We need our own AC servo motor for packaging, printing and handling machines. These axes index all day, and after a power cut the drive must know where the shaft stands over many turns, without homing. Plan on 20,000 a year. No holding brake on this one. The drives run on 400 V, at a few sites 480 V, and give 3 A continuous and 10 A peak. Their feedback input takes sine/cosine encoders.

It has to bolt onto what customers already have: IEC 60072 flange FF115, 100 mm square, with a 95 j6 pilot and four 9 mm holes on a 115 mm circle. The shaft end is 19 k6 x 40 mm with a 6 mm parallel key, an M6 thread in the end and its shoulder level with the flange face. Their cables end in M23 plugs, 8-way for power and 12-way for signals, and their earth strap takes an M4 screw. Motors sit side by side, so nothing may stick out sideways past the flange. Behind the flange there is 185 mm. Upward there is 100 mm from the shaft axis, not counting the plugs. Keep it under 4.5 kg.

I want 3 Nm held at standstill, 9 Nm for short peaks, and 1 kW continuously at 3,500 rpm. Rotor inertia should stay below 3.5 kg cm², or the indexing gets slow. Some customers run belts, so allow 500 N sideways in the middle of the shaft end and 100 N along it, for 15,000 hours without anyone touching the bearings. The machines get dust and splashes, so IP54, and up to 40 °C around them.

---

**What the drive, belt and flange demand**

The torque has to come from 3 A continuous and 10 A peak. I size the load path for 10.8 Nm and a belt pull of 600 N, a fifth over the brief. A 480 V site could run the motor to 6,000 rpm, so the rotor must survive that. Distances below run rearward from the flange face.

**Design decisions**

1. **Twelve separately wound teeth, ten poles.** A lap winding in a one-piece stack fills perhaps 0.4 of the slot with copper, and its crossing heads stand out further. A loose tooth can be wound wire by wire: 65 turns of 0.75 mm are 28.7 mm² of copper in 43.4 mm² of room, or 0.66. The coil heads stay within 11 mm of the stack. Each tooth then slides by a dovetail into a closed yoke.

2. **65 turns, set by the 3 A.** A tooth 6.4 x 42 mm at 1.65 T carries 0.44 mWb. Four coils in series, with a distribution factor of 0.97, link 0.11 Wb. Torque is 1.5 x 5 pole pairs x 0.11 x 4.24 A peak = 3.5 Nm, or about 3.4 Nm after losses between sheets and rows. With 55 turns it would be 2.9 Nm, which misses. With cold magnets, the winding generates about 290 V at 4,000 rpm, so about 254 V at 3,500 rpm, which a 400 V drive can handle. Each phase has 34 m of wire, 1.9 Ω hot, so 3 A makes about 51 W of heat.

3. **NdFeB magnets on the rotor's surface.** Ferrite has about a third of the field, so the 42 mm stack would grow to about 126 mm and the motor to about 248 mm. The arcs are 3 mm thick in the middle and 1.2 mm at the edges. A 0.2 mm glass band holds them, and 0.5 mm of running gap remains to the 60.4 mm bore. At 6,000 rpm the magnets load the band with about 25 MPa, of the several hundred that it bears. Cogging repeats every 6° (360/60), so I split the magnets into two rows staggered by 3°.

4. **A spoked rotor core.** A solid core would bring the rotor to about 3.7 kg cm². Five 3 mm spokes between a 27 mm hub and a 42 mm rim bring it to 3.0. The press fit of 0.04 mm on 22 mm gives about 60 MPa, which holds over 100 Nm.

5. **One casting for flange and housing.** An extruded barrel with a separate flange adds a joint, a seal and another error between pilot and stator. The housing is about 0.4 litre of metal: 1.1 kg in aluminium, but 2.8 kg in iron, which would take the motor to about 5.4 kg. Hollowed corners leave room for M8 heads and washers, and the flat top seats the connectors.

6. **A shrink fit with a pin behind it.** The yoke is 0.1 mm larger than its 90 mm bore. Aluminium outgrows steel, so the fit is gone near 120 °C (0.1 / (90 x 11e-6) = 101 K). A 3 mm pin in a slot of the yoke then takes 10.8 Nm / 44 mm = 245 N, or 35 MPa in shear.

7. **A 6204 in front, a 6202 at the rear.** The 500 N pull acts 33 mm ahead of the front bearing, and the bearings are 92.5 mm apart, so the front one carries 678 N. A slimmer 6004 would reach 13,000 to 15,000 h at 3,500 rpm, depending on the make, with nothing in hand. The 6204 reaches about 31,000 h (12.7 kN / 678 N, cubed). The rear 6202 takes 178 N radially and up to 225 N axially, preload included. That counts as about 480 N, and it reaches about 19,000 h.

8. **Rear bearing fixed, front one floating.** A plate and a circlip lock the shaft next to the encoder. In front, a wave washer preloads both bearings with 125 N, more than the 100 N axial load. The bearings' spacing changes by about 0.08 mm over 80 K, which costs the washer only about 6 N. An O-ring in the pocket keeps the floating ring from creeping.

9. **A disc at the shaft instead of a lip seal.** A lip seal would rub and heat at speed. IP54 asks for less, so a steel disc leaves a 0.25 mm gap round the shaft, with a sealed bearing behind it. The cover and connector bases have 1.5 mm O-rings in 1.2 mm grooves, a squeeze of 20 percent.

10. **The encoder rides on the shaft.** A rigidly bolted body would fight every error of alignment. A slotted 0.3 mm spring sheet gives sideways and along the shaft, but resists twist. The encoder is a bought multiturn unit on a 1:10 taper.

**Making it at 20,000 a year**

- Housing: gravity die-cast A356, heat-treated to T6. Pilot, flange face and front pocket are turned in one chucking, and the rear seats in a second located on the pilot. The casting has 0.8° of draft and about 1 to 2 mm of stock on the seats.
- Rear shield and cover: die-cast A380. The shield's seats are turned and its holes drilled; the cover's groove and holes are cast to size.
- Yoke, teeth and rotor core: stamped from 0.35 mm M270-35A and interlocked. The yoke is ground outside and the core's bore honed.
- Shaft: turned from C45, keyway milled, seats ground; hence the reliefs at its shoulders.
- Magnets: pressed, sintered, ground and plated, so they are plain arcs.
- Insulators: moulded in PA6-GF30 V0 with thin walls. Slot liners and phase separators: cut from aramid paper.
- Retainer, disc and torque support: stamped, one thickness each.
- Connection ring: a four-layer circuit board that joins the coils in star.
- Bought: bearings, encoder, M23 receptacles, seals, wave washer, circlip, key, pins and screws.

**Assembly**

1. Fit each tooth with insulators, liners and terminal pins, then wind it.
2. Push the teeth into the yoke from the rear with epoxy in the dovetails. Add separators and connection ring, solder and impregnate.
3. Press the pin into the housing, heat it to 160 °C and lower the stator in.
4. Press the cores on the shaft, glue the magnets, wind the band, balance and magnetise.
5. Press on the front bearing. Clamp the rear bearing in its shield, press both on the shaft and fit the circlip.
6. Lay disc, wave washer and O-ring in the housing. Guide the rotor in from the rear, the shield's notch passing the phase leads, and screw the shield down.
7. Fit connectors, earth lug and encoder. Align the encoder to the energised winding.
8. Close the cover, press in the key and run the motor.

**Check against the brief**

- Shaft end: met, 19 k6 x 40 mm with a 6 mm key, an M6 thread and its shoulder level with the flange face. M23 connectors, 8-way and 12-way, and M4 earth point: met.
- Flange: met, 100 mm square with a 95 j6 pilot and four 9 mm holes on 115 mm. The pilot is 3 mm long, the most that FF115 allows; at 3.5 mm it could touch the bottom of a customer's bore and hold the flange up to 0.5 mm off the machine.
- Width: met; the body stays within the 100 mm flange.
- Length behind the flange: met, 164 of 185 mm. Height from the axis: met, 89.5 of 100 mm.
- Mass: met, 3.64 of 4.5 kg. Inertia: met, 3.0 of 3.5 kg cm².
- 3 Nm at standstill: 3.4 Nm worked out at 3 A; the temperature at 40 °C ambient, with motors side by side, is to be tested.
- 9 Nm peak: about 10.8 Nm estimated at 10 A; to be tested, because the iron saturates.
- 1 kW at 3,500 rpm: the voltage fits; heating is to be tested.
- 500 N, 100 N and 15,000 h: met for bearing fatigue, with 31,000 h in front and 19,000 h at the rear. Grease life, estimated at 20,000 h, is to be tested. It halves with about every 15 K, so the bearings' temperature has to be worked out first; a casing past 100 °C may call for a high-temperature grease. Shaft: met, as 600 N bends its 20 mm seat with 25 MPa, or 75 MPa with a notch factor of 3, and C45 bears about 250 MPa.
- Absolute position over many turns: the encoder keeps it, but whether the drives also read its data lines has to be asked of the buyer.
- IP54: to be tested, with both plugs screwed on.
- 480 V sites: the leads are rated for 600 V and the power connector for 630 V; the winding's insulation has yet to be tested against the drive's voltage peaks.

**Weak spots and trade-offs**

- The winding has no temperature sensor; the drive's thermal model must protect it. That model can't feel dust caked on the casing, so protection against that is missed. Before release PTC sensors with reinforced insulation must go into the coil heads, wired to two free signal contacts. Their leads' way past the live connection ring has to be worked out, and whether the customers' cables and drives can read them has to be checked. The model still lacks these sensors.
- Without a brake, an unpowered vertical load can fall. Any axis that can drop needs its own spring-applied brake, on the load's side of a belt and sized for that load.
- The casing may pass 100 °C in hard use. That burns a bare hand, so within reach the machine needs a fixed guard that lets air through, and the heating tests must be run with it on.
- The shaft shoulder is only 0.5 mm high, because a 19 mm end meets a 20 mm bearing seat. A hub's bore chamfer must be smaller than that.
- After the encoder has been removed, it must be aligned again.

design.py (build123d, millimetres) builds the pieces and their assembly, and ends with product, the parts list, where each made piece names the folder of its shop programs. Its other words: bodies: what moves as one, the first standing still; joins: how the copies of a body hold; joints: a tree, each at 0 in the pose drawn; after: joints that move first; flexible: thin and springy; order: each copy with the way it comes from, and how far; show: about six seconds of the product at work; stands: false if it is held, hung or bolted down; mounted: what a wall, door or bench holds; along: threaded on before the wire is fixed; in_place: wound, tied or threaded where it sits; yearly: how many are made in a year; spec: the ratings, loads, sizes and flows of such a product; harnesses: wires and cables with their ends, holds and runs, cut to length. Part 1 of 2:

FILE: design.py
"""AC servo motor: 100 mm flange, 12 teeth, 10 poles, 3.4 Nm at 3 A, keyed shaft, multiturn encoder."""
from math import cos, radians, tan

from build123d import *


# The motor's own frame: Z along the shaft from the flange face to the rear, Y up.
# Flange to IEC 60072 FF115, pilot 95 j6
FLANGE, FLANGE_T, FLANGE_R = 100, 10, 8
BOLT_CIRCLE, BOLT_HOLE = 115, 9
PILOT_D, PILOT_H = 95, 3
RECESS_D, RECESS_Z = 87, 3
BOSS_D, BOSS_Z, BOSS_BORE = 50.5, 1.5, 40
TOP = FLANGE / 2

# Housing
LENGTH, CROWN, NOTCH, NOTCH_R, EDGE_R = 155, 2.3, 32, 10, 2
PAD_W, PAD_L, PAD_H, PAD_Z, EARTH_Z = 14, 29, 0.4, 16.5, 8.5
PORT_X, PORT_Z = 16, 133
PORT_D = 16  # wire ports under the connectors
FLOOR_Z, HUB_Z, FRONT_HUB_D = 7.5, 21.5, 55  # front wall and bearing hub
LEDGE_Z, SPIGOT_D, SPIGOT_PLAY, ROOM_D = 110, 90.5, 0.03, 91  # seat of the rear shield and the bore behind it
EAR_X, EAR_Y, EAR_D, EAR_SEAT = 23.5, 42.2, 6, 7  # its screws and their spot faces
COVER_X, COVER_Y = 43.5, 27.5  # screws of the rear cover
TAP_DEPTH, DRILL_DEPTH = {3: 8, 4: 10, 6: 16}, {3: 10, 4: 13, 6: 21}  # of blind holes, by their thread
CORE_DRILL = {2.5: 2.05, 3: 2.5, 4: 3.3, 6: 5}
CLEARANCE = {2.5: 2.9, 3: 3.4, 4: 4.5}
STOCK, HOUSING_STOCK, BREAK = 0.5, 1, 0.5  # machining stock on castings; broken edges
DEBURR = 0.3  # chamfers round the flange and its holes
DRAFT = 0.8  # of the flange's sides and back

# Sealed bearings as bore, outside, width and inner ring: a floating 6204 and a fixed 6202
FRONT_BORE, FRONT_OD, FRONT_W, FRONT_RING = 20, 47, 14, 28.6
REAR_BORE, REAR_OD, REAR_W, REAR_RING = 15, 35, 11, 21.4
FRONT_Z, REAR_Z = 6, 100
SEAT_PLAY, SEAT_GRIP = 0.02, 0.01  # H7 pockets, k5 seats
RETAINER_D, RETAINER_T, RETAINER_HOLES, NIP = 56, 3, 43, 0.2  # the fixed ring stands proud of its hub, so that the plate clamps it
CORD, GROOVE_W, GROOVE_DEPTH = 1.5, 2, 1.2  # O-rings, squeezed by a fifth
CREEP_Z = FRONT_Z + FRONT_W / 2  # an O-ring keeps the floating ring from creeping round
SHAFT_GROOVE, SHAFT_CLIP_T = 14.3, 1  # DIN 471 15
DISC_Z, DISC_T, DISC_D, DISC_BORE = 3, 1, 46.8, 20.5

# Stator: teeth that are wound singly and dovetailed into a closed yoke
TEETH, STATOR_D, STATOR_BORE, STACK_Z, STACK = 12, 90, 60.4, 37, 42
SHRINK_FIT = 0.1
DOWEL_D, DOWEL_L, DOWEL_Z = 3, 6, STACK_Z + STACK - 3  # a pin guides the stator in, and holds it when heat eases the fit
GUIDE_W, GUIDE_R = 3.1, 43.8  # the slot that runs on this pin
TOOTH_W, SHOE_W, SHOE_X, YOKE_X = 6.4, 12.4, 31.4, 40  # at no load, 1.65 T in the teeth and 1.5 T in the yoke
DOVETAIL_W, DOVETAIL_H, DOVETAIL_PLAY = 8, 2, 0.02
LINER, LINER_OUT, FLAP, SLOT_GAP = 0.25, 3, 4, 0.15  # slot paper: past the stack, over the coil, short of the slot's middle
SADDLE, SADDLE_R, CHEEK, CAP_WALL = 4, 1.2, 11, 1.2  # insulators; heights over the stack
PEG_X, PEG_D, PEG_L = 40.8, 1.2, 3
TURNS, WIRE, AMPS, VOLTS = 65, 0.75, 3, 400  # in seven layers; 1.14 Nm/A warm, 290 V at 4,000 rpm; 6,000 rpm takes a 480 V supply
TERMINAL_X, TERMINAL_Y, TERMINAL_D, TERMINAL_DEPTH, POST_D = 42, 3.5, 1, 3, 2.9
SEPARATOR_R, SEPARATOR_W, SEPARATOR_L, SEPARATOR_T = 37, 8.5, STACK + 2 * CHEEK, LINER
BOARD_D, BOARD_BORE, BOARD_T, BOARD_LIFT, BOARD_HOLE = 87.8, 62, 1.6, 15, 1.4
LEAD_ANGLES = {"U": 45, "V": 75, "W": 105}
MID_Z, BOARD_Z = STACK_Z + STACK / 2, STACK_Z + STACK + BOARD_LIFT
BOARD_ROOM, BOARD_ROOM_W, BOARD_ROOM_Z = 93, 11, BOARD_Z - 6.5  # a groove keeps the housing 3 from live terminals

# Rotor: two rows of magnets, staggered against cogging
POLES, CORE_D, CORE_BORE, CORE_GRIP, STAGGER = 10, 53, 22, 0.04, 3
MAGNET_T, MAGNET_EDGE, MAGNET_ARC, BAND_T = 3, 1.2, 33, 0.2
CORE_HUB, CORE_RIM, SPOKES, SPOKE_W = 27, 42, 5, 3  # the whole rotor has 3.0 kg cm2
ROW = STACK / 2

# Shaft end to IEC 60072, 19 k6 x 40, with a centre hole DIN 332 D M6
END_D, END_L, END_CHAMFER, SHOULDER_BREAK = 19, 40, 0.8, 0.05
CENTRE_D, CENTRE_BORE, CENTRE_STEP = 9.6, 6.4, 5
KEY_W, KEY_L, KEY_DEPTH, KEY_Z, KEY_ANGLE = 6, 30, 3.5, -18, 225
KEYWAY_W = KEY_W - 0.03  # P9, which grips the key
COLLAR_D, NECK_D, RELIEF_W, RELIEF = 26, 20, 2, 0.2
TAPER_Z, TAPER_L, TAPER_D, TAPER_TIP, TAIL_CENTRE = 117, 10, 10, 9, 5.5  # encoder seat 1:10
TAIL_Z = TAPER_Z + TAPER_L

# Rear shield, encoder and cover
SHIELD_T, SPIGOT_H, HUB_D, LIP_D, POST_H, POST_RING, CHUCK_D = 4, 6, 43, 30, 10, 50, 60
HUB_H = LEDGE_Z - REAR_Z - NIP
PASSAGE_R, PASSAGE_W, PASSAGE_ANGLE = 35, 14, 78  # notch for the phase leads
LUG, LUG_T, LOCK_T = (37, 0), 0.8, 0.5
ENCODER_D, ENCODER_H, ENCODER_HUB, ENCODER_HOLES, ENCODER_SEAT = 37, 21, 14, 29, 11
SUPPORT_T, SUPPORT_BORE, LEAF_L, LEAF_W, LEAF_ROOM, EYE_D, WASHER_T = 0.3, 16, 31, 1.05, 8.6, 7, 0.5
SPACER_T = 1  # lifts the encoder off its support, which can then flex both ways
COVER_T, COVER_SPIGOT, DOME_D, DOME_H, DOME_WALL = 4, 3, 86, 5, 2.5
SEAL_LINE, SEAL_EAR = 94.2, 10.8  # the middle of the cover's groove, round the bore and round each ear
SUPPORT_Z = LEDGE_Z + POST_H
ENCODER_Z = SUPPORT_Z + SUPPORT_T + SPACER_T

# Flange receptacles, M23 x 1; heights from the top of the housing
BASE, BASE_R, BASE_HOLES = 25.6, 2, 20
THREAD_D, PITCH, NOSE_D, SHANK_D, MOUTH_D = 23, 1, 21.6, 22.4, 18
POWER_BASE, PEDESTAL_H, POWER_THREAD, POWER_H = 4.5, 23, (25, 35), 39.5
SIGNAL_BASE, SHANK_H, SIGNAL_THREAD, SIGNAL_H = 3, 7.5, (12, 19), 22
SCALLOP_R, SCALLOP_AT = 10, 21.7
RING_BORE, RING_CORD = 20, 1.8
INSERT_BORE, PLUG_DEPTH, PLATE_T, PIN_H, CRIMP_L = 14.4, 13, 3, 9, 5
EARTH_LEAD = 2  # the earth contact makes first and breaks last
PIN_PLAY, END_PLAY, BARB, BARB_H = 0.1, 0.2, 0.35, 1.5  # a sprung barb latches each contact on the pin plate
CRIMP_D = {1: 1.8, 2: 3}  # by the pin's diameter

ON_FLOOR = (Align.CENTER, Align.CENTER, Align.MIN)


def polar(radius, angle, z=0):
    return Vector(radius, 0, z).rotate(Axis.Z, angle)


def corners(x, y):
    return [(x, y), (-x, y), (-x, -y), (x, -y)]


def slope(height, angle=DRAFT):
    return height * tan(radians(angle))


BOLTS = [polar(BOLT_CIRCLE / 2, 45 + 90 * k) for k in range(4)]
EARS, COVER_SCREWS = corners(EAR_X, EAR_Y), corners(COVER_X, COVER_Y)
BASE_SCREWS = corners(BASE_HOLES / 2, BASE_HOLES / 2)
RETAINER_SCREWS = [tuple(polar(RETAINER_HOLES / 2, PASSAGE_ANGLE - 30 + 120 * k))[:2] for k in range(3)]
POSTS = [(POST_RING / 2, 0), (-POST_RING / 2, 0)]
ENCODER_SCREWS = [(0, ENCODER_HOLES / 2), (0, -ENCODER_HOLES / 2)]
TERMINALS = [(TERMINAL_X, -TERMINAL_Y), (TERMINAL_X, TERMINAL_Y)]
COIL_PADS = [Vector(at).rotate(Axis.Z, 360 / TEETH * k) for k in range(TEETH) for at in TERMINALS]
LEAD_PADS = {phase: polar(TERMINAL_X, angle) for phase, angle in LEAD_ANGLES.items()}
POWER_PINS = [polar(5, 60 * k) for k in range(4)]
SPARE_PINS = [polar(5.2, 231 + 26 * k) for k in range(4)]  # unwired, as there is no brake
SIGNAL_PINS = [polar(5.5, 110 + 40 * k) for k in range(9)] + [polar(2, 90 + 120 * k) for k in range(3)]
PORTS = [Plane((x, TOP, PORT_Z), x_dir=(1, 0, 0), z_dir=(0, 1, 0)).location for x in (PORT_X, -PORT_X)]


def turned(*profile):
    """A solid of revolution about Z from (diameter, z) points, closed along the axis."""
    points = [(d / 2, z) for d, z in profile]
    with BuildPart() as solid:
        with BuildSketch(Plane.XZ):
            Polygon((0, points[0][1]), *points, (0, points[-1][1]), align=None)
        revolve(axis=Axis.Z)
    return solid.part


def ring(outside, bore, height):
    with BuildPart() as solid:
        Cylinder(outside / 2, height, align=ON_FLOOR)
        Hole(bore / 2)
    return solid.part


def drafted(outline, height, angle):
    """An outline that narrows as it rises."""
    with BuildPart() as solid:
        extrude(outline, height, taper=angle)
    return solid.part


def tapped(d):
    """A blind tapped hole from z = 0 downward."""
    core, thread, drilled = CORE_DRILL[d], TAP_DEPTH[d], DRILL_DEPTH[d]
    return turned((0.1, -drilled - 0.3 * core), (core, -drilled), (core, -thread), (d, -thread), (d, 0))


def body_outline(inset=0):
    """Flat top and bottom, crowned sides, and corners hollowed for the mounting bolts."""
    side, ridge = TOP - CROWN, NOTCH - slope(TOP - NOTCH, 1.2)
    with BuildSketch() as outline:
        with BuildLine():
            ThreePointArc((side, -NOTCH), (TOP, 0), (side, NOTCH))
            for up in (1, -1):
                Polyline((side, up * NOTCH), (NOTCH, up * NOTCH), (ridge, up * TOP), (0, up * TOP))
            mirror(about=Plane.YZ)
        make_face()
        fillet(outline.vertices().sort_by_distance((0, 0))[:4], NOTCH_R)
        fillet([v for v in outline.vertices() if Vector(v).length > TOP + 5], EDGE_R)
        if inset:
            offset(amount=-inset)
    return outline.sketch


def eared(disc, ear, blend):
    """A disc with an ear for each screw of the rear shield."""
    with BuildSketch() as outline:
        Circle(disc / 2)
        for x, y in EARS:
            SlotCenterPoint((0.85 * x, 0.85 * y), (x, y), ear)
        fillet([v for v in outline.vertices() if abs(Vector(v).length - disc / 2) < 0.01 and abs(v.Y) > 1], blend)
    return outline.sketch


def housing_core():
    """The cast room inside the housing, with the front bearing's hub and its ribs."""
    seat, pocket = STATOR_D - 2 * HOUSING_STOCK, FRONT_OD - 2 * HOUSING_STOCK
    depth = LENGTH + HOUSING_STOCK - LEDGE_Z + STOCK
    with BuildPart() as core:
        add(turned((seat - 2 * slope(LEDGE_Z - FLOOR_Z), FLOOR_Z), (seat, LEDGE_Z)))
        add(turned((FRONT_HUB_D + 1.4, FLOOR_Z), (FRONT_HUB_D, HUB_Z)), mode=Mode.SUBTRACT)
        fillet(core.edges().filter_by(GeomType.CIRCLE).group_by(Axis.Z)[0], 1.5)
        with BuildSketch(Plane.XY.offset(FLOOR_Z)):
            with PolarLocations(35, 8):
                Rectangle(24, 3.5)
        extrude(amount=9, taper=3, mode=Mode.SUBTRACT)
        with BuildSketch(Plane.XY.offset(FLOOR_Z)):  # boss round the earthing hole
            with Locations((0, TOP - 10)):
                Rectangle(8, 13)
        extrude(amount=EARTH_Z + 4 - FLOOR_Z, taper=3, mode=Mode.SUBTRACT)
        add(turned((pocket - 1.3, DISC_Z + HOUSING_STOCK), (pocket, HUB_Z)))
        with BuildSketch(-Plane.XY.offset(LENGTH + HOUSING_STOCK)):
            add(eared(seat + 0.2 + 2 * slope(depth), EAR_SEAT - 0.3 + 2 * slope(depth), 2))
        extrude(amount=depth, taper=DRAFT)
        with Locations(*[(*at, LEDGE_Z) for at in EARS]):
            Cylinder((EAR_SEAT - 0.1) / 2, 2 * HOUSING_STOCK, mode=Mode.SUBTRACT)
    return core.part


def flange_outline():
    narrow = TOP - slope(TOP)
    with BuildSketch() as outline:
        Polygon((TOP, 0), (narrow, TOP), (-narrow, TOP), (-TOP, 0), (-narrow, -TOP), (narrow, -TOP), align=None)
        fillet([v for v in outline.vertices() if abs(v.Y) > 1], FLANGE_R)
    return outline.sketch


def housing_casting():
    face, rim, pilot = -HOUSING_STOCK, -PILOT_H, PILOT_D + 2 * HOUSING_STOCK
    with BuildPart() as casting:
        with BuildSketch(Plane.XY.offset(face)):
            add(flange_outline())
        extrude(amount=2 * FLANGE_T)
        with BuildSketch(Plane.YZ):
            Polygon((-TOP, face), (TOP, face), (TOP, FLANGE_T), (0, FLANGE_T + slope(TOP)), (-TOP, FLANGE_T), align=None)
        extrude(amount=FLANGE, both=True, mode=Mode.INTERSECT)
        with BuildSketch(Plane.XY.offset(FLANGE_T)):
            add(body_outline())
        extrude(amount=LENGTH + HOUSING_STOCK - FLANGE_T)
        with BuildSketch(Plane.ZX.offset(TOP)):  # earthing pad
            with Locations((PAD_Z, 0)):
                RectangleRounded(PAD_L, PAD_W, 4.5)
        extrude(amount=PAD_H)
        add(turned((pilot, rim), (pilot + 0.3, face)))
        add(turned((RECESS_D, rim), (RECESS_D - 2, RECESS_Z)), mode=Mode.SUBTRACT)
        add(turned((BOSS_D - 1.4, BOSS_Z), (BOSS_D, BOSS_Z + 0.7), (BOSS_D + 0.4, RECESS_Z)))
        fillet(casting.edges().filter_by(GeomType.CIRCLE).filter_by_position(Axis.Z, RECESS_Z - 0.1, RECESS_Z + 0.1), 0.8)
        add(turned((BOSS_BORE + 0.6, BOSS_Z), (BOSS_BORE, DISC_Z + HOUSING_STOCK)), mode=Mode.SUBTRACT)
        add(housing_core(), mode=Mode.SUBTRACT)
    return casting.part


# Seats as (diameter, z): the stator's is bored from the rear, the bearing's from the front with the pilot
STATOR_SEAT = [(ROOM_D + 0.6, LENGTH), (ROOM_D, LENGTH - 0.3), (ROOM_D, LEDGE_Z), (SPIGOT_D, LEDGE_Z - 1.5),
               (SPIGOT_D, STACK_Z + STACK + 2), (STATOR_D, STACK_Z + STACK + 1), (STATOR_D, STACK_Z),
               (STATOR_D - 2, STACK_Z), (STATOR_D - 2, HUB_Z)]
FRONT_POCKET = [(FRONT_OD + SEAT_PLAY, DISC_Z), (FRONT_OD + SEAT_PLAY, HUB_Z - 1), (FRONT_OD + 1, HUB_Z)]
CREEP_GROOVE = [(FRONT_OD + 2 * GROOVE_DEPTH, CREEP_Z + side * GROOVE_W / 2) for side in (-1, 1)]
PILOT = [(PILOT_D - 2 * BREAK, -PILOT_H), (PILOT_D, BREAK - PILOT_H), (PILOT_D, 0)]
BOLT_SEAT = FLANGE_T + slope(TOP - BOLTS[0].Y)


def make_housing():
    with BuildPart() as housing:
        add(housing_casting())
        add(turned(*PILOT, (2 * FLANGE, 0), (2 * FLANGE, LENGTH)), mode=Mode.INTERSECT)
        face = housing.faces().filter_by(Plane.XY).filter_by_position(Axis.Z, -0.1, 0.1)[0]
        chamfer(face.outer_wire().edges(), DEBURR)
        add([turned(*seat) for seat in (STATOR_SEAT, FRONT_POCKET, CREEP_GROOVE)], mode=Mode.SUBTRACT)
        add(turned((BOARD_ROOM, BOARD_ROOM_Z), (BOARD_ROOM, BOARD_ROOM_Z + BOARD_ROOM_W)), mode=Mode.SUBTRACT)
        with Locations(*[(*at, LENGTH) for at in EARS]):
            Hole(EAR_SEAT / 2, LENGTH - LEDGE_Z)
        with Locations(*BOLTS):
            add(turned((BOLT_HOLE + 2 * DEBURR, 0), (BOLT_HOLE, DEBURR), (BOLT_HOLE, BOLT_SEAT - DEBURR),
                       (BOLT_HOLE + 3 * DEBURR, BOLT_SEAT + DEBURR / 2)), mode=Mode.SUBTRACT)
        with Locations(*[(*at, LEDGE_Z) for at in EARS]):
            add(tapped(3), mode=Mode.SUBTRACT)
        with Locations(*[(*at, LENGTH) for at in COVER_SCREWS], Plane((0, TOP + PAD_H, EARTH_Z), z_dir=(0, 1, 0))):
            add(tapped(4), mode=Mode.SUBTRACT)
        with Locations(Plane((0, -TOP, DOWEL_Z), z_dir=(0, -1, 0))):
            Hole(DOWEL_D / 2, DOWEL_L)
        with Locations(*PORTS):
            Hole(PORT_D / 2, 14)
            with Locations(*BASE_SCREWS):
                Hole(2.5 / 2, 7)
    return housing.part


def lead_passage():
    """A notch in the shield's rim, so that the shield slides in and out past the phase leads."""
    with BuildPart() as passage:
        with BuildSketch(Plane.XY.offset(-SPIGOT_H - 1)):
            with PolarLocations(PASSAGE_R, 1, PASSAGE_ANGLE):
                RectangleRounded(PASSAGE_W + 4, PASSAGE_W, 4, align=(Align.MIN, Align.CENTER))
        extrude(amount=SPIGOT_H + SHIELD_T + 1, taper=3)
    return passage.part


def shield_casting():
    """Rear bearing shield, z = 0 under its ears."""
    floor, rim = REAR_Z + REAR_W - LEDGE_Z - STOCK, SPIGOT_D + 2 * STOCK
    with BuildPart() as shield:
        with BuildSketch(Plane.XY.offset(-STOCK)):
            add(eared(SPIGOT_D - 0.5, EAR_D, 1))
        extrude(amount=SHIELD_T + STOCK, taper=2.5)
        add(turned((rim - 0.4, -SPIGOT_H), (rim, -STOCK)))
        add(turned((rim - 7, -SPIGOT_H), (rim - 7.8, -STOCK)), mode=Mode.SUBTRACT)
        add(turned((HUB_D, -HUB_H - STOCK), (HUB_D + 1.2, -STOCK)))
        add(turned((CHUCK_D, SHIELD_T), (CHUCK_D - 0.3, POST_H - 1)))  # chucking ring
        add(turned((CHUCK_D - 6, SHIELD_T), (CHUCK_D - 5.2, POST_H - 1)), mode=Mode.SUBTRACT)
        fillet([e for e in shield.edges().filter_by(GeomType.CIRCLE)
                if e.is_closed and e.radius < rim / 2 - 2 and -1 < e.center().Z < SHIELD_T + 1], 0.6)
        add(turned((REAR_OD - 0.6, -HUB_H - STOCK), (REAR_OD - 1.8, floor), (LIP_D, floor), (LIP_D + 0.6, SHIELD_T)), mode=Mode.SUBTRACT)
        with BuildSketch(Plane.XY.offset(-STOCK)):
            with PolarLocations(32, 6, PASSAGE_ANGLE + 30):
                Rectangle(23, 3)
        extrude(amount=-4.5, taper=4)
        with Locations(*POSTS, LUG):
            add(turned((8.4, SHIELD_T - 1), (8, POST_H)), rotation=(0, 0, 90))
        with Locations(*RETAINER_SCREWS):
            add(turned((6.4, -HUB_H - STOCK), (7.2, -STOCK)))
        add(lead_passage(), mode=Mode.SUBTRACT)
    return shield.part


SPIGOT = [(SPIGOT_D - SPIGOT_PLAY - less, z) for less, z in ((2 * BREAK, -SPIGOT_H), (0, BREAK - SPIGOT_H), (0, 0))]
REAR_POCKET = [(REAR_OD + 2 * BREAK, -HUB_H), (REAR_OD, BREAK - HUB_H), (REAR_OD, REAR_Z + REAR_W - LEDGE_Z)]


def make_rear_shield():
    with BuildPart() as shield:
        add(shield_casting())
        add(turned((SPIGOT[0][0], -HUB_H), *SPIGOT, (2 * FLANGE, 0), (2 * FLANGE, LENGTH)), mode=Mode.INTERSECT)
        add(turned(*REAR_POCKET), mode=Mode.SUBTRACT)
        for places, d in ((EARS, CLEARANCE[3]), (POSTS, 3), ([LUG], 4)):
            with Locations(*places):
                Hole(d / 2)
        with Locations(*[(*at, -HUB_H) for at in RETAINER_SCREWS]):
            add(tapped(3), rotation=(180, 0, 0), mode=Mode.SUBTRACT)
    return shield.part


def make_bearing_retainer():
    """Clamps the fixed bearing's outer ring against the shield's lip."""
    with BuildPart() as plate:
        add(ring(RETAINER_D, LIP_D, RETAINER_T))
        with Locations(*RETAINER_SCREWS):
            Hole(CLEARANCE[3] / 2)
    return plate.part


def seal_outline(grow=0):
    """The way of the cover's O-ring, round the bore and the channels for the shield's ears."""
    with BuildSketch() as outline:
        Circle(SEAL_LINE / 2 + grow)
        with Locations(*EARS):
            Circle(SEAL_EAR / 2 + grow)
        fillet([v for v in outline.vertices() if Vector(v).length < TOP and abs(v.Y) > 1], SEAL_EAR / 2 - grow)
    return outline.sketch


def seal_groove():
    """Holds the cover's O-ring."""
    with BuildPart() as groove:
        add(drafted(seal_outline(GROOVE_W / 2), GROOVE_DEPTH, 5))
        with Locations((0, 0, GROOVE_DEPTH)):
            add(drafted(seal_outline(-GROOVE_W / 2), GROOVE_DEPTH, 5), rotation=(180, 0, 0), mode=Mode.SUBTRACT)
    return groove.part


def make_rear_cover():
    """A spigot centres it in the bore, and it closes metal to metal on the housing."""
    hollow = COVER_T + DOME_H - DOME_WALL
    with BuildPart() as cover:
        with BuildSketch():
            add(body_outline())
        extrude(amount=COVER_T, taper=3)
        add(turned((DOME_D, COVER_T), (DOME_D - 4, COVER_T + DOME_H)))
        add(turned((ROOM_D - 0.7, -COVER_SPIGOT), (ROOM_D - 0.4, 0)))
        add(turned((ROOM_D - 4, -COVER_SPIGOT), (DOME_D - 8, hollow)), mode=Mode.SUBTRACT)
        fillet([e for e in cover.edges() if e.is_closed and e.center().Z > 1], 1.5)
        add(seal_groove(), mode=Mode.SUBTRACT)
        with Locations(*COVER_SCREWS):
            add(turned((CLEARANCE[4] - 0.2, 0), (CLEARANCE[4] + 0.2, COVER_T)), mode=Mode.SUBTRACT)
    return cover.part


def make_shaft_disc():
    """Closes the boss up to a narrow gap round the shaft, and bears the wave washer."""
    return ring(DISC_D, DISC_BORE, DISC_T)


def dovetail(play=0):
    """The root of a tooth, or with play its groove in the yoke."""
    neck, heel, back = TOOTH_W / 2 + play, DOVETAIL_W / 2 + play, YOKE_X + DOVETAIL_H + play
    with BuildSketch() as root:
        Polygon((YOKE_X, -neck), (back, -heel), (back, heel), (YOKE_X, neck), align=None)
        fillet(root.vertices().group_by(Axis.X)[-1], 0.3)
    return root.sketch


def make_stator_yoke(stock=0):
    """A closed ring with a flat and a groove for each tooth, and a slot for the stator pin."""
    with BuildPart() as yoke:
        with BuildSketch():
            Circle((STATOR_D + SHRINK_FIT) / 2 + stock)
            RegularPolygon(YOKE_X, TEETH, major_radius=False, rotation=180 / TEETH, mode=Mode.SUBTRACT)
            with PolarLocations(0, TEETH):
                add(dovetail(DOVETAIL_PLAY), mode=Mode.SUBTRACT)
            with Locations((0, -GUIDE_R)):
                Rectangle(GUIDE_W, GUIDE_W, align=(Align.CENTER, Align.MAX), mode=Mode.SUBTRACT)
        extrude(amount=STACK)
    return yoke.part


def make_stator_tooth():
    """Shoe, shank and dovetail, with a hole for the insulators' pegs."""
    with BuildPart() as tooth:
        with BuildSketch():
            with Locations((SHOE_X, 0)):
                Rectangle(YOKE_X - SHOE_X, TOOTH_W, align=(Align.MIN, Align.CENTER))
                Rectangle(2.5, SHOE_W, align=(Align.MAX, Align.CENTER))
            Circle(STATOR_BORE / 2, mode=Mode.SUBTRACT)
            add(dovetail())
            with Locations((PEG_X, 0)):
                Circle(PEG_D / 2, mode=Mode.SUBTRACT)
        extrude(amount=STACK)
    return tooth.part


def slot_edge(x, inset=0):
    """How far a wound tooth reaches from its middle, short of its neighbour."""
    return slope(x, 180 / TEETH) - (SLOT_GAP + inset) / cos(radians(180 / TEETH))


def liner_line():
    """The middle of the slot paper: flap, shoe, tooth, yoke, flap."""
    half, flap = LINER / 2, polar(FLAP, 180 / TEETH)
    shoe, yoke = (Vector(x, slot_edge(x, half)) for x in (SHOE_X + half, YOKE_X - half))
    return [shoe + flap, shoe, *(Vector(at.X, TOOTH_W / 2 + half) for at in (shoe, yoke)), yoke, yoke - flap]


def make_slot_liner():
    """Lines one side of a tooth in one length; its flaps are folded over the wound coil."""
    with BuildPart() as liner:
        with BuildSketch():
            with BuildLine():
                FilletPolyline(*liner_line(), radius=1.5 * LINER)
            trace(line_width=LINER)
        extrude(amount=ROW + LINER_OUT, both=True)
    return liner.part


def tooth_cap(outer_cheek, post_height):
    """A cap on the tooth's end, which the slot liners overlap; z = 0 at the stack's middle."""
    length, shoe = YOKE_X - SHOE_X, SHOE_X - CAP_WALL
    with BuildPart() as cap:
        with BuildSketch(Plane.YZ.offset(SHOE_X - CAP_WALL / 2)) as saddle:
            with Locations((0, ROW + SADDLE / 2)):
                Rectangle(TOOTH_W, SADDLE)
            fillet(saddle.vertices().group_by(Axis.Y)[-1], SADDLE_R)
        extrude(amount=length + CAP_WALL)
        with BuildSketch(Plane.XY.offset(ROW)):
            with Locations((SHOE_X + length / 2, 0)):
                RectangleRounded(length - 1, TOOTH_W - 2 * CAP_WALL, 0.5)
        extrude(amount=SADDLE - CAP_WALL, taper=1, mode=Mode.SUBTRACT)
        with BuildSketch(Plane.XY.offset(ROW)):
            for x, width in ((shoe, 2 * slot_edge(shoe)), (YOKE_X, outer_cheek)):
                with Locations((x, 0)):
                    Rectangle(CAP_WALL, width, align=(Align.MIN, Align.CENTER))
        extrude(amount=CHEEK, taper=0.6)
        with BuildSketch(Plane.XY.offset(ROW)):  # two legs beside the shoe and a peg in the dovetail locate it
            with Locations((shoe + CAP_WALL / 2, 0)):
                Rectangle(CAP_WALL, 2 * slot_edge(shoe))
                Rectangle(CAP_WALL, SHOE_W + 0.1, mode=Mode.SUBTRACT)
            with Locations((PEG_X, 0)):
                Circle((PEG_D - 0.1) / 2)
        extrude(amount=-PEG_L, taper=0.6)
        with Locations((PEG_X, 0, ROW)):
            Cone(1.05, 0.85, post_height, align=ON_FLOOR)
    return cap.part


def make_front_insulator():
    """Its outer cheek is narrow enough to pass through the yoke's groove."""
    return tooth_cap(TOOTH_W - 0.2, CHEEK)


def make_rear_insulator():
    """It stops the tooth on the yoke's end, holds two terminals and carries the connection ring."""
    with BuildPart() as cap:
        add(tooth_cap(2 * slot_edge(YOKE_X), BOARD_LIFT))
        with Locations(*[(*at, ROW) for at in TERMINALS]):
            Cone(POST_D / 2, POST_D / 2 - 0.1, CHEEK, align=ON_FLOOR)
        with Locations(*[(*at, ROW + CHEEK) for at in TERMINALS]):
            Hole(TERMINAL_D / 2, TERMINAL_DEPTH)
    return cap.part


def make_coil():
    """The winding of one tooth; each end is wrapped round a terminal."""
    wall, wrap = LINER + 0.1, 1.2
    eye_w, eye_l = TOOTH_W + 2 * wall, STACK + 2 * SADDLE
    with BuildPart() as coil:
        for x in (SHOE_X + wall, YOKE_X - wall):
            build = slot_edge(x, wall) - eye_w / 2
            with BuildSketch(Plane.YZ.offset(x)):
                RectangleRounded(eye_w + 2 * build, eye_l + 2 * build, SADDLE_R + build)
        loft(ruled=True)
        with BuildSketch(Plane.YZ):
            RectangleRounded(eye_w, eye_l, SADDLE_R)
        extrude(amount=YOKE_X, mode=Mode.SUBTRACT)
        with Locations(*[(*at, ROW + CHEEK + 1.5) for at in TERMINALS]):
            Cylinder(wrap / 2 + WIRE, 3 * WIRE)
            Cylinder(WIRE / 2, 7, rotation=(0, -120, 0), align=ON_FLOOR)
            Hole(wrap / 2, 2)
    return coil.part


def make_phase_separator():
    """Lies between neighbouring coils of different phases."""
    with BuildPart() as strip:
        Box(SEPARATOR_W, SEPARATOR_L, SEPARATOR_T, align=ON_FLOOR)
    return strip.part


def make_connection_ring():
    """The circuit board that joins the coils in star."""
    with BuildPart() as board:
        add(ring(BOARD_D, BOARD_BORE, BOARD_T))
        with Locations(*COIL_PADS, *LEAD_PADS.values()):
            Hole(BOARD_HOLE / 2)
    return board.part


# The shaft's steps as (diameter, z of the free end, z of the shoulder), from each end to the collar
FRONT_STEPS = [(END_D + SEAT_GRIP, -END_L, 0), (FRONT_BORE + SEAT_GRIP, 0, FRONT_Z + FRONT_W)]
REAR_STEPS = [(REAR_BORE + SEAT_GRIP, TAPER_Z, REAR_Z), (NECK_D, REAR_Z, STACK_Z + STACK + 1),
              (CORE_BORE + CORE_GRIP, STACK_Z + STACK + 1, STACK_Z)]
JOURNALS = [*FRONT_STEPS, REAR_STEPS[0], REAR_STEPS[2]]
RELIEFS = [(d - 2 * RELIEF, end if start > end else end - RELIEF_W) for d, start, end in JOURNALS]  # for the wheel
TAPER = [(TAPER_TIP, TAIL_Z), (TAPER_D, TAPER_Z)]


def stepped(steps):
    """The (diameter, z) profile of such steps, each with its chamfer; the shoulder for the hub stays square."""
    profile = []
    for d, start, end in steps:
        edge = {-END_L: END_CHAMFER, 0: SHOULDER_BREAK}.get(start, BREAK)
        profile += [(d - 2 * edge, start), (d, start + (edge if end > start else -edge)), (d, end)]
    return profile


def make_shaft():
    front, rear = stepped(FRONT_STEPS), TAPER + stepped(REAR_STEPS)
    with BuildPart() as shaft:
        add(turned(*front, (COLLAR_D, FRONT_Z + FRONT_W), (COLLAR_D, STACK_Z), *reversed(rear)))
        for d, z in RELIEFS:
            with Locations((0, 0, z)):
                add(ring(COLLAR_D, d, RELIEF_W), mode=Mode.SUBTRACT)
        with Locations((0, 0, REAR_Z + REAR_W)):
            add(ring(NECK_D, SHAFT_GROOVE, SHAFT_CLIP_T + 0.1), mode=Mode.SUBTRACT)
        with Locations((0, 0, TAIL_Z)):
            add([tapped(4), turned((4, -slope(TAIL_CENTRE / 2 - 2, 60)), (TAIL_CENTRE, 0))], mode=Mode.SUBTRACT)
        with Locations(Plane((0, 0, -END_L), z_dir=(0, 0, -1))):
            add(tapped(6), mode=Mode.SUBTRACT)
            cone = slope((CENTRE_D - CENTRE_BORE) / 2, 60)
            add(turned((CENTRE_BORE, -CENTRE_STEP), (CENTRE_BORE, -cone), (CENTRE_D, 0)), mode=Mode.SUBTRACT)
        with BuildSketch(Plane.YZ.offset(END_D / 2 - KEY_DEPTH)):
            with Locations((0, KEY_Z)):
                SlotOverall(KEY_L, KEYWAY_W, rotation=90)
        extrude(amount=KEY_W, mode=Mode.SUBTRACT)
    return shaft.part


def make_rotor_core():
    """One spoked packet, with ribs that space a row of magnets."""
    with BuildPart() as core:
        with BuildSketch() as sheet:
            Circle(CORE_D / 2)
            Circle(CORE_RIM / 2, mode=Mode.SUBTRACT)
            Circle(CORE_HUB / 2)
            # In line, with the second packet turned over, the spokes set the stagger; the windows take balancing putty
            with PolarLocations(CORE_BORE / 2, SPOKES, STAGGER / 2):
                Rectangle((CORE_RIM - CORE_BORE) / 2 + 1, SPOKE_W, align=(Align.MIN, Align.CENTER))
            fillet([v for v in sheet.vertices() if Vector(v).length < CORE_RIM / 2 + 1], 1.5)
            with PolarLocations(CORE_D / 2, POLES, 180 / POLES):
                Rectangle(1.6, 1)
            Circle(CORE_BORE / 2, mode=Mode.SUBTRACT)
        extrude(amount=ROW)
    return core.part


def make_magnet(stock=0):
    """An arc that thins toward its edges."""
    seat, half = CORE_D / 2 - stock, MAGNET_ARC / 2
    edge, top = (CORE_D / 2 + thickness + stock for thickness in (MAGNET_EDGE, MAGNET_T))
    with BuildPart() as magnet:
        with BuildSketch():
            with BuildLine():
                back = ThreePointArc(polar(seat, -half), (seat, 0), polar(seat, half))
                crown = ThreePointArc(polar(edge, -half), (top, 0), polar(edge, half))
                Line(back @ 0, crown @ 0)
                Line(back @ 1, crown @ 1)
            make_face()
        extrude(amount=ROW)
    return magnet.part


def make_rotor_band():
    bore = CORE_D + 2 * MAGNET_T
    return ring(bore + 2 * BAND_T, bore, STACK)


def make_torque_support():
    """Two pairs of leaves at right angles on a stiff web: they give along and across the shaft, but not in twist."""
    with BuildPart() as support:
        with BuildSketch() as blank:
            Rectangle(POST_RING + LEAF_W, ENCODER_D)
            for eyes, angle in ((ENCODER_SCREWS, 0), (POSTS, 90)):
                with Locations(*eyes):
                    Rectangle(LEAF_L, LEAF_ROOM, angle, mode=Mode.SUBTRACT)
                    Rectangle(LEAF_L, LEAF_W, angle)
                    Circle(EYE_D / 2)
            fillet([v for v in blank.vertices() if abs(v.Y) > 0.1], 1)
            Circle(SUPPORT_BORE / 2, mode=Mode.SUBTRACT)
            with Locations(*POSTS, *ENCODER_SCREWS):
                Circle(CLEARANCE[3] / 2, mode=Mode.SUBTRACT)
        extrude(amount=SUPPORT_T)
    return support.part


# Bought parts
def shell(base, root, neck, neck_top, thread_top, height):
    """A receptacle's shell: a square base, a pedestal up to root, a neck and the threaded barrel."""
    with BuildPart() as body:
        with BuildSketch():
            RectangleRounded(BASE, BASE, BASE_R)
        extrude(amount=root)
        with PolarLocations(SCALLOP_AT, 4, 45):
            add(turned((2 * SCALLOP_R, base), (2 * SCALLOP_R, height)), mode=Mode.SUBTRACT)
        add(turned((neck, root), (neck, neck_top), (THREAD_D, neck_top), (THREAD_D, thread_top - 0.7),
                   (NOSE_D, thread_top), (NOSE_D, height - 0.3), (NOSE_D - 0.6, height)))
        with Locations((0, 0, height)):
            CounterBoreHole(PORT_D / 2, MOUTH_D / 2, PLUG_DEPTH)
        add(ring(RING_BORE + CORD + GROOVE_W, RING_BORE + CORD - GROOVE_W, GROOVE_DEPTH), mode=Mode.SUBTRACT)
        with Locations(*BASE_SCREWS):
            Hole(CLEARANCE[2.5] / 2)
    return body.part


def make_power_shell():
    return shell(POWER_BASE, PEDESTAL_H, RING_BORE, *POWER_THREAD, POWER_H)


def make_signal_shell():
    return shell(SIGNAL_BASE, SIGNAL_BASE, SHANK_D, SHANK_H, SIGNAL_THREAD[1], SIGNAL_H)


def insert(pins, key_w, keys):
    """A cup whose keys let in only its own plug; z = 0 on top of the pin plate."""
    top = PLUG_DEPTH - 2
    with BuildPart() as body:
        add(turned((PORT_D, -PLATE_T), (PORT_D, 0)))
        add(ring(MOUTH_D, INSERT_BORE, top))
        with PolarLocations(INSERT_BORE / 2, keys, 90):
            Box(1.6, key_w, top, align=ON_FLOOR)
        for d, places in pins.items():
            with Locations(*places):
                Hole((d + PIN_PLAY) / 2)
    return body.part


def make_power_insert():
    """A skirt and walls shield the live crimps; the skirt is open at the earth contact."""
    depth = PLATE_T + CRIMP_L + 1
    with BuildPart() as body:
        with Locations((0, 0, -depth)):
            add(ring(PORT_D, INSERT_BORE, depth))
            with PolarLocations(PORT_D / 2, 1, 60):
                Box(3, 3, depth, align=ON_FLOOR, mode=Mode.SUBTRACT)
            with PolarLocations(INSERT_BORE / 4 + 0.2, 5, -30, 300):
                Box(INSERT_BORE / 2 + 0.6, 0.9, depth + BARB_H, align=ON_FLOOR)
        add(insert({2: POWER_PINS, 1: SPARE_PINS}, 1.4, 3))
    return body.part


def make_signal_insert():
    return insert({1: SIGNAL_PINS}, 2.6, 1)


def make_earth_spring():
    """A bowed leaf in the power shell that presses on the earth contact."""
    wall, crown, strip = PORT_D / 2 - 0.05, POWER_PINS[1].length + CRIMP_D[2] / 2 - 0.2, 0.2
    with BuildPart() as spring:
        with BuildSketch(Plane.XZ):
            with BuildLine():
                back, front = (ThreePointArc((wall - t, -2), (crown + strip - t, 0), (wall - t, 2)) for t in (0, strip))
                Line(back @ 0, front @ 0)
                Line(back @ 1, front @ 1)
            make_face()
        extrude(amount=1, both=True)
    return spring.part


def make_contact(d, height=PIN_H):
    """z = 0 on top of the pin plate; the sprung barb is drawn solid."""
    shoulder = -PLATE_T - END_PLAY
    return turned((CRIMP_D[d], -PLATE_T - CRIMP_L), (CRIMP_D[d], shoulder), (d, shoulder), (d, 0), (d + 2 * BARB, 0),
                  (d, BARB_H), (d, height - d / 2), (d / 2, height))


def make_o_ring(bore, cord=CORD):
    with BuildPart() as seal:
        Torus((bore + cord) / 2, cord / 2)
    return seal.part


def make_cover_o_ring():
    """As it lies in the cover's groove."""
    path = seal_outline().wire()
    with BuildPart() as seal:
        with BuildSketch(Plane(path @ 0, z_dir=path % 0)):
            Circle(CORD / 2)
        sweep(path=path)
    return seal.part


def make_terminal_pin():
    """Square, so that its corners bite into the insulator's round hole."""
    with BuildPart() as pin:
        Box(0.8, 0.8, 10, align=ON_FLOOR)
    return pin.part


def make_stator_pin():
    return turned((DOWEL_D + 0.08, 0), (DOWEL_D, DOWEL_L / 2), (DOWEL_D, DOWEL_L))  # its grooved half is drawn as a cone


def make_screw(d, length):
    """ISO 4762."""
    head, key = {2.5: (4.5, 2), 3: (5.5, 2.5), 4: (7, 3)}[d]
    with BuildPart() as screw:
        add(turned((0.76 * d, -length), (d, 0.12 * d - length), (d, 0), (head, 0), (head, 0.9 * d), (0.9 * head, d)))
        with BuildSketch(Plane.XY.offset(d)):
            RegularPolygon(key / 2, 6, major_radius=False)
        extrude(amount=-0.55 * d, mode=Mode.SUBTRACT)
    return screw.part


def make_circlip(outside, bore, thickness):
    with BuildPart() as clip:
        add(ring(outside, bore, thickness))
        with Locations((outside / 2, 0)):
            Box(outside / 2, bore / 5, 3 * thickness, mode=Mode.SUBTRACT)
    return clip.part


def make_wave_washer():
    """Squeezed from 3.8 to 2, it preloads both bearings with about 125 N."""
    outside, bore, strip = 46.5, 39, 0.5
    rise = FRONT_Z - DISC_Z - DISC_T + 0.3 - strip  # drawn only 0.3 higher than its room
    wave = [(k * (outside + bore) / 8, rise * (k % 2)) for k in range(-3, 4)]
    with BuildPart() as washer:
        with BuildSketch(Plane.XZ):
            with BuildLine():
                under = Spline(*wave, tangents=[(1, 0)] * len(wave))
                over = Spline(*[(x, z + strip) for x, z in wave], tangents=[(1, 0)] * len(wave))
                Line(under @ 0, over @ 0)
                Line(under @ 1, over @ 1)
            make_face()
        extrude(amount=outside, both=True)
        with Locations((0, 0, -1)):
            add(ring(outside, bore, 5), mode=Mode.INTERSECT)
    return washer.part


def make_key():
    with BuildPart() as key:
        with BuildSketch(Plane.YZ):
            SlotOverall(KEY_L, KEY_W, rotation=90)
        extrude(amount=KEY_W)
    return key.part


SOCKET = (0, 12.5, ENCODER_H)


def make_encoder():
    with BuildPart() as encoder:
        add(ring(ENCODER_D, ENCODER_HUB + 0.1, ENCODER_H))
        chamfer(encoder.edges().filter_by(GeomType.CIRCLE).group_by(SortBy.RADIUS)[-1], BREAK)
        with Locations(*ENCODER_SCREWS):
            Hole(3 / 2, 7)
        with Locations(SOCKET):
            Box(11.6, 4.6, 6.4, mode=Mode.SUBTRACT)
    return encoder.part


def make_encoder_hub():
    with BuildPart() as hub:
        add(turned((ENCODER_HUB, -2), (ENCODER_HUB, ENCODER_H)))
        add(turned(*[(d, z - ENCODER_Z) for d, z in TAPER]), mode=Mode.SUBTRACT)
        with Locations((0, 0, TAIL_Z - ENCODER_Z)):
            Hole(TAPER_TIP / 2, 1)
        with Locations((0, 0, ENCODER_H)):
            CounterBoreHole(CLEARANCE[4] / 2, 4, ENCODER_H - ENCODER_SEAT)
    return hub.part


MOTOR = Plane((0, 0, TOP), x_dir=(-1, 0, 0), z_dir=(0, 1, 0)).location
POWER, SIGNAL = (MOTOR * port for port in PORTS)
FRONT, REAR, UP, DOWN = [0, -1, 0], [0, 1, 0], [0, 0, 1], [0, 0, -1]
FEEDBACK = {"US": "red", "GND": "blue", "SIN": "white", "REFSIN": "brown", "COS": "pink", "REFCOS": "black", "DATA+": "grey", "DATA-": "green"}


def at(z, xy=(0, 0), turn=0):
    """A place in the product, z behind the flange face."""
    return MOTOR * Rot(0, 0, turn) * Pos(*xy, z)


def point(frame, *xyz):
    return list((frame * Pos(*xyz)).position)


def crimps(insert_copy, port, height, pins):
    """Where the leads leave a connector's contacts."""
    z = height - PLUG_DEPTH - PLATE_T - CRIMP_L
    return {"on": insert_copy, "by": "solder", "at": point(port, 0, 0, z), "out": DOWN,
            "pins": {str(n): point(port, pin.X, pin.Y, z) for n, pin in enumerate(pins, 1)}}


def barrel_thread(start, end):
    return [{"male": True, "d": THREAD_D, "pitch": PITCH, "from": [0, 0, end], "to": [0, 0, start]}]


def copies(name, last, first=1):
    return [f"{name}-{n}" for n in range(first, last + 1)]


def put(names, way, travel):
    return {"put": [names] if isinstance(names, str) else names, "from": way, "travel": travel}


def outward(angle, length=1):
    return list(at(0, (length, 0), angle).position - MOTOR.position)


def wound_tooth(k):
    """Each tooth is insulated and wound while it is loose."""
    first, second, angle = 2 * k + 1, 2 * k + 2, 360 / TEETH * k
    return {"group": f"tooth {k + 1}", "steps": [
        {"put": [f"Stator tooth-{k + 1}"]},
        put(f"Front insulator-{k + 1}", FRONT, 10),
        put(f"Rear insulator-{k + 1}", REAR, 10),
        put(f"Slot liner-{first}", outward(angle - 90), 15),
        put(f"Slot liner-{second}", outward(angle + 90), 15),
        put(copies("Terminal pin", second, first), REAR, 15),
        {"put": [f"Coil-{k + 1}"], "in_place": "wound"}]}

if __name__ == "__main__":
    teeth = [at(MID_Z, turn=360 / TEETH * k) for k in range(TEETH)]
    rows = [at(STACK_Z + ROW * k, turn=STAGGER * k) for k in range(2)]
    power_plate, signal_plate = POWER * Pos(0, 0, POWER_H - PLUG_DEPTH), SIGNAL * Pos(0, 0, SIGNAL_H - PLUG_DEPTH)
    iron, liner, coil = make_stator_tooth(), make_slot_liner(), make_coil()
    front_cap, rear_cap = make_front_insulator(), make_rear_insulator()
    terminal, separator = make_terminal_pin(), make_phase_separator()
    in_slot = Rot(0, 0, 180 / TEETH) * Pos(SEPARATOR_R, SEPARATOR_T / 2) * Rot(90, 0, 0)
    core, magnet = make_rotor_core(), make_magnet()
    thick_pin, thin_pin = make_contact(2), make_contact(1)
    m4, m3, short_m3 = make_screw(4, 12), make_screw(3, 10), make_screw(3, 8)
    m2_5, short_m2_5 = make_screw(2.5, 10), make_screw(2.5, 8)
    washer, base_seal = ring(EYE_D, 3.2, WASHER_T), make_o_ring(RING_BORE)
    flip = Rot(180, 0, 0)
    eyes = [at(SUPPORT_Z, xy) * flip for xy in ENCODER_SCREWS] + [at(SUPPORT_Z + SUPPORT_T, xy) for xy in POSTS]
    assembly = Compound(children=[
        MOTOR * make_housing(),  # Housing-1
        at(DISC_Z) * make_shaft_disc(),  # Shaft disc-1
        at(DISC_Z + DISC_T) * make_wave_washer(),  # Wave washer-1
        at(CREEP_Z) * make_o_ring(FRONT_OD - 0.5),  # Bearing O-ring-1
        at(DOWEL_Z, (0, -TOP)) * Rot(-90, 0, 0) * make_stator_pin(),  # Stator pin-1
        at(STACK_Z) * make_stator_yoke(),  # Stator yoke-1
        *[tooth * Pos(0, 0, -ROW) * iron for tooth in teeth],  # Stator tooth
        *[tooth * side * liner for tooth in teeth for side in (flip, Pos())],  # Slot liner
        *[tooth * flip * front_cap for tooth in teeth],  # Front insulator
        *[tooth * rear_cap for tooth in teeth],  # Rear insulator
        *[tooth * coil for tooth in teeth],  # Coil
        *[tooth * in_slot * separator for tooth in teeth[1::2]],  # Phase separator
        *[tooth * Pos(*xy, ROW + CHEEK - TERMINAL_DEPTH) * terminal for tooth in teeth for xy in TERMINALS],  # Terminal pin
        at(BOARD_Z) * make_connection_ring(),  # Connection ring-1
        at(0, turn=KEY_ANGLE) * make_shaft(),  # Shaft-1
        at(KEY_Z, (END_D / 2 - KEY_DEPTH, 0), KEY_ANGLE) * make_key(),  # Key-1
        rows[0] * core,  # Rotor core-1
        rows[1] * Pos(0, 0, ROW) * flip * core,  # Rotor core-2
        *[row * Rot(0, 0, 360 / POLES * k) * magnet for row in rows for k in range(POLES)],  # Magnet
        at(STACK_Z) * make_rotor_band(),  # Rotor band-1
        at(FRONT_Z) * ring(FRONT_RING, FRONT_BORE, FRONT_W),  # Front bearing inner-1
        at(FRONT_Z) * ring(FRONT_OD, FRONT_RING + 0.6, FRONT_W),  # Front bearing outer-1
        at(REAR_Z) * ring(REAR_RING, REAR_BORE, REAR_W),  # Rear bearing inner-1
        at(REAR_Z) * ring(REAR_OD, REAR_RING + 0.6, REAR_W),  # Rear bearing outer-1
        at(REAR_Z - RETAINER_T) * make_bearing_retainer(),  # Bearing retainer-1
        *[at(REAR_Z - RETAINER_T, xy) * flip * m3 for xy in RETAINER_SCREWS],  # Retainer screw
        at(REAR_Z + REAR_W) * make_circlip(18.7, SHAFT_GROOVE, SHAFT_CLIP_T),  # Shaft circlip-1
        at(LEDGE_Z) * make_rear_shield(),  # Rear shield-1
        *[at(LEDGE_Z + SHIELD_T, xy) * m3 for xy in EARS],  # Shield screw
        at(SUPPORT_Z + LUG_T, LUG) * ring(8, 4.3, LOCK_T),  # Earth lock washer-1
        at(SUPPORT_Z + LUG_T + LOCK_T, LUG) * make_screw(4, 10),  # Earth screw-1
        at(SUPPORT_Z) * make_torque_support(),  # Torque support-1
        *[at(SUPPORT_Z + SUPPORT_T, xy) * ring(6, 3.1, SPACER_T) for xy in ENCODER_SCREWS],  # Encoder spacer
        at(ENCODER_Z) * make_encoder(),  # Encoder-1
        at(ENCODER_Z) * make_encoder_hub(),  # Encoder hub-1
        at(ENCODER_Z + ENCODER_SEAT) * m4,  # Centre screw-1
        *[eye * washer for eye in eyes],  # Support washer
        *[eye * Pos(0, 0, WASHER_T) * short_m3 for eye in eyes],  # Support screw
        at(LENGTH + GROOVE_DEPTH / 2) * make_cover_o_ring(),  # Cover O-ring-1
        at(LENGTH) * make_rear_cover(),  # Rear cover-1
        *[at(LENGTH + COVER_T, xy) * m4 for xy in COVER_SCREWS],  # Cover screw
        POWER * make_power_shell(),  # Power shell-1
        power_plate * make_power_insert(),  # Power insert-1
        power_plate * Rot(0, 0, 60) * Pos(0, 0, -PLATE_T - CRIMP_L / 2) * make_earth_spring(),  # Earth spring-1
        POWER * Pos(0, 0, PEDESTAL_H + 1) * make_o_ring(RING_BORE, RING_CORD),  # Barrel O-ring-1
        SIGNAL * make_signal_shell(),  # Signal shell-1
        signal_plate * make_signal_insert(),  # Signal insert-1
        *[power_plate * Pos(POWER_PINS[k]) * thick_pin for k in (0, 2, 3)],  # Power contact
        power_plate * Pos(POWER_PINS[1]) * make_contact(2, PIN_H + EARTH_LEAD),  # Earth contact-1
        *[signal_plate * Pos(pin) * thin_pin for pin in SIGNAL_PINS],  # Signal contact
        *[power_plate * Pos(pin) * thin_pin for pin in SPARE_PINS],  # Signal contact
        *[port * Pos(0, 0, GROOVE_DEPTH / 2) * base_seal for port in (POWER, SIGNAL)],  # Base O-ring
        *[POWER * Pos(*xy, POWER_BASE) * m2_5 for xy in BASE_SCREWS],  # Connector screw
        *[SIGNAL * Pos(*xy, SIGNAL_BASE) * short_m2_5 for xy in BASE_SCREWS],  # Short connector screw
    ])

UNDER_PORT = point(POWER, 0, 0, -12)
PASSAGE = at(LEDGE_Z, (ROOM_D / 2 - 2.4, 0), PASSAGE_ANGLE)
POWER_SOCKET = "M23 power flange receptacle, 8 positions, 630 V, leading earth bonded to the shell"
SIGNAL_SOCKET = "M23 signal flange receptacle, 12 positions"
POWER_CONTACTS = [*copies("Power contact", 3), "Earth contact-1", *copies("Signal contact", 16, 13)]
product = {
    "name": "AC servo motor with keyed shaft",
    "yearly": 20000,
    "pieces": {
        "Housing": {"folder": "housing", "material": "aluminium A356", "finish": "#2e2d2b paint"},  # the flange face stays bright
        "Rear shield": {"folder": "rear_shield", "material": "aluminium A380", "finish": "aluminium"},
        "Rear cover": {"folder": "rear_cover", "material": "aluminium A380", "finish": "#2e2d2b paint"},
        "Bearing retainer": {"folder": "bearing_retainer", "material": "structural steel S355", "finish": "zinc steel"},
        "Shaft disc": {"folder": "shaft_disc", "material": "stainless steel 304", "finish": "stainless steel"},
        "Stator yoke": {"folder": "stator_yoke", "material": "electrical steel M270-35A", "finish": "steel"},
        "Stator tooth": {"folder": "stator_tooth", "material": "electrical steel M270-35A", "finish": "steel"},
        "Slot liner": {"folder": "slot_liner", "material": "aramid paper", "finish": "#e6dcc0 plastic"},
        "Front insulator": {"folder": "front_insulator", "material": "PA6-GF30 V0", "finish": "black plastic"},
        "Rear insulator": {"folder": "rear_insulator", "material": "PA6-GF30 V0", "finish": "black plastic"},
        "Coil": {"folder": "coil", "material": "copper winding", "finish": "copper"},
        "Phase separator": {"folder": "phase_separator", "material": "aramid paper", "finish": "#e6dcc0 plastic"},
        "Connection ring": {"folder": "connection_ring", "material": "FR4", "finish": "green plastic"},
        "Shaft": {"folder": "shaft", "material": "steel C45", "finish": "steel"},
        "Rotor core": {"folder": "rotor_core", "material": "electrical steel M270-35A", "finish": "steel"},
        "Magnet": {"folder": "magnet", "material": "magnet NdFeB", "finish": "nickel"},  # N45UH
        "Rotor band": {"folder": "rotor_band", "material": "insulation winding", "finish": "#d8cf9c plastic"},
        "Torque support": {"folder": "torque_support", "material": "stainless spring steel 301", "finish": "stainless steel"},
        "Power shell": {"bought": POWER_SOCKET, "material": "zinc", "finish": "nickel", "threads": barrel_thread(*POWER_THREAD)},
        "Power insert": {"bought": POWER_SOCKET, "material": "PA6-GF30 V0", "finish": "#c8321e plastic"},
        "Earth spring": {"bought": POWER_SOCKET, "material": "phosphor bronze", "finish": "nickel", "flexible": True},
        "Signal shell": {"bought": SIGNAL_SOCKET, "material": "zinc", "finish": "nickel", "threads": barrel_thread(*SIGNAL_THREAD)},
        "Signal insert": {"bought": SIGNAL_SOCKET, "material": "PA6-GF30 V0", "finish": "#c8321e plastic"},
        "Front bearing inner": {"bought": "BEARING 6204-2RS", "material": "bearing steel 100Cr6", "finish": "steel", "grams": 36},
        "Front bearing outer": {"bought": "BEARING 6204-2RS", "material": "bearing steel 100Cr6", "finish": "steel", "grams": 72},
        "Rear bearing inner": {"bought": "BEARING 6202-2RS", "material": "bearing steel 100Cr6", "finish": "steel", "grams": 15},
        "Rear bearing outer": {"bought": "BEARING 6202-2RS", "material": "bearing steel 100Cr6", "finish": "steel", "grams": 30},
        "Wave washer": {"bought": "bearing preload wave washer 46.5 x 39 x 0.5, free height 3.8, 125 N at 2",
                        "material": "spring steel", "finish": "blackened steel", "flexible": True},
        "Shaft circlip": {"bought": "circlip DIN 471 15 x 1", "material": "spring steel", "finish": "blackened steel", "flexible": True},
        "Key": {"bought": "parallel key DIN 6885 A 6 x 6 x 30", "material": "steel C45", "finish": "steel"},
        "Stator pin": {"bought": "grooved pin DIN 1472 3 x 6", "material": "stainless steel 303", "finish": "stainless steel"},
        "Encoder spacer": {"bought": "shim ring DIN 988 3 x 6 x 1", "material": "steel DC01", "finish": "steel"},
        "Encoder": {"bought": "multiturn sin/cos encoder, 16 periods, 7-12 V", "finish": "aluminium", "grams": 45,
                    "threads": [{"male": False, "d": 3, "pitch": 0.5, "from": [*xy, 0], "to": [*xy, 7]} for xy in ENCODER_SCREWS]},
        "Encoder hub": {"bought": "multiturn sin/cos encoder, 16 periods, 7-12 V", "finish": "steel", "grams": 15},
        "Terminal pin": {"bought": "tinned square terminal pin 0.8 x 10", "material": "brass C260", "finish": "tin"},
        "Power contact": {"bought": "gilded male crimp contact 2 mm, 20 A", "material": "brass C360", "finish": "gold"},
        "Earth contact": {"bought": "gilded male crimp contact 2 mm, leading, 20 A", "material": "brass C360", "finish": "gold"},
        "Signal contact": {"bought": "gilded male crimp contact 1 mm, 7 A", "material": "brass C360", "finish": "gold"},
        "Base O-ring": {"bought": "ORING 20x1.5", "material": "rubber FKM"},
        "Barrel O-ring": {"bought": "ORING 20x1.8", "material": "rubber FKM"},
        "Bearing O-ring": {"bought": "ORING 46.5x1.5", "material": "rubber FKM"},
        "Cover O-ring": {"bought": "ORING 101x1.5", "material": "rubber FKM"},
        "Shield screw": {"bought": "ISO4762 M3x10"},
        "Retainer screw": {"bought": "ISO4762 M3x10"},
        "Cover screw": {"bought": "ISO4762 M4x12"},
        "Centre screw": {"bought": "ISO4762 M4x12"},
        "Earth screw": {"bought": "ISO4762 M4x10", "finish": "zinc steel"},
        "Earth lock washer": {"bought": "serrated lock washer DIN 6798 A 4.3", "material": "spring steel", "finish": "zinc steel"},
        "Support screw": {"bought": "ISO4762 M3x8"},
        "Support washer": {"bought": "ISO7089 M3"},
        "Connector screw": {"bought": "ISO4762 M2.5x10", "finish": "zinc steel"},
        "Short connector screw": {"bought": "ISO4762 M2.5x8", "finish": "zinc steel"},
    },
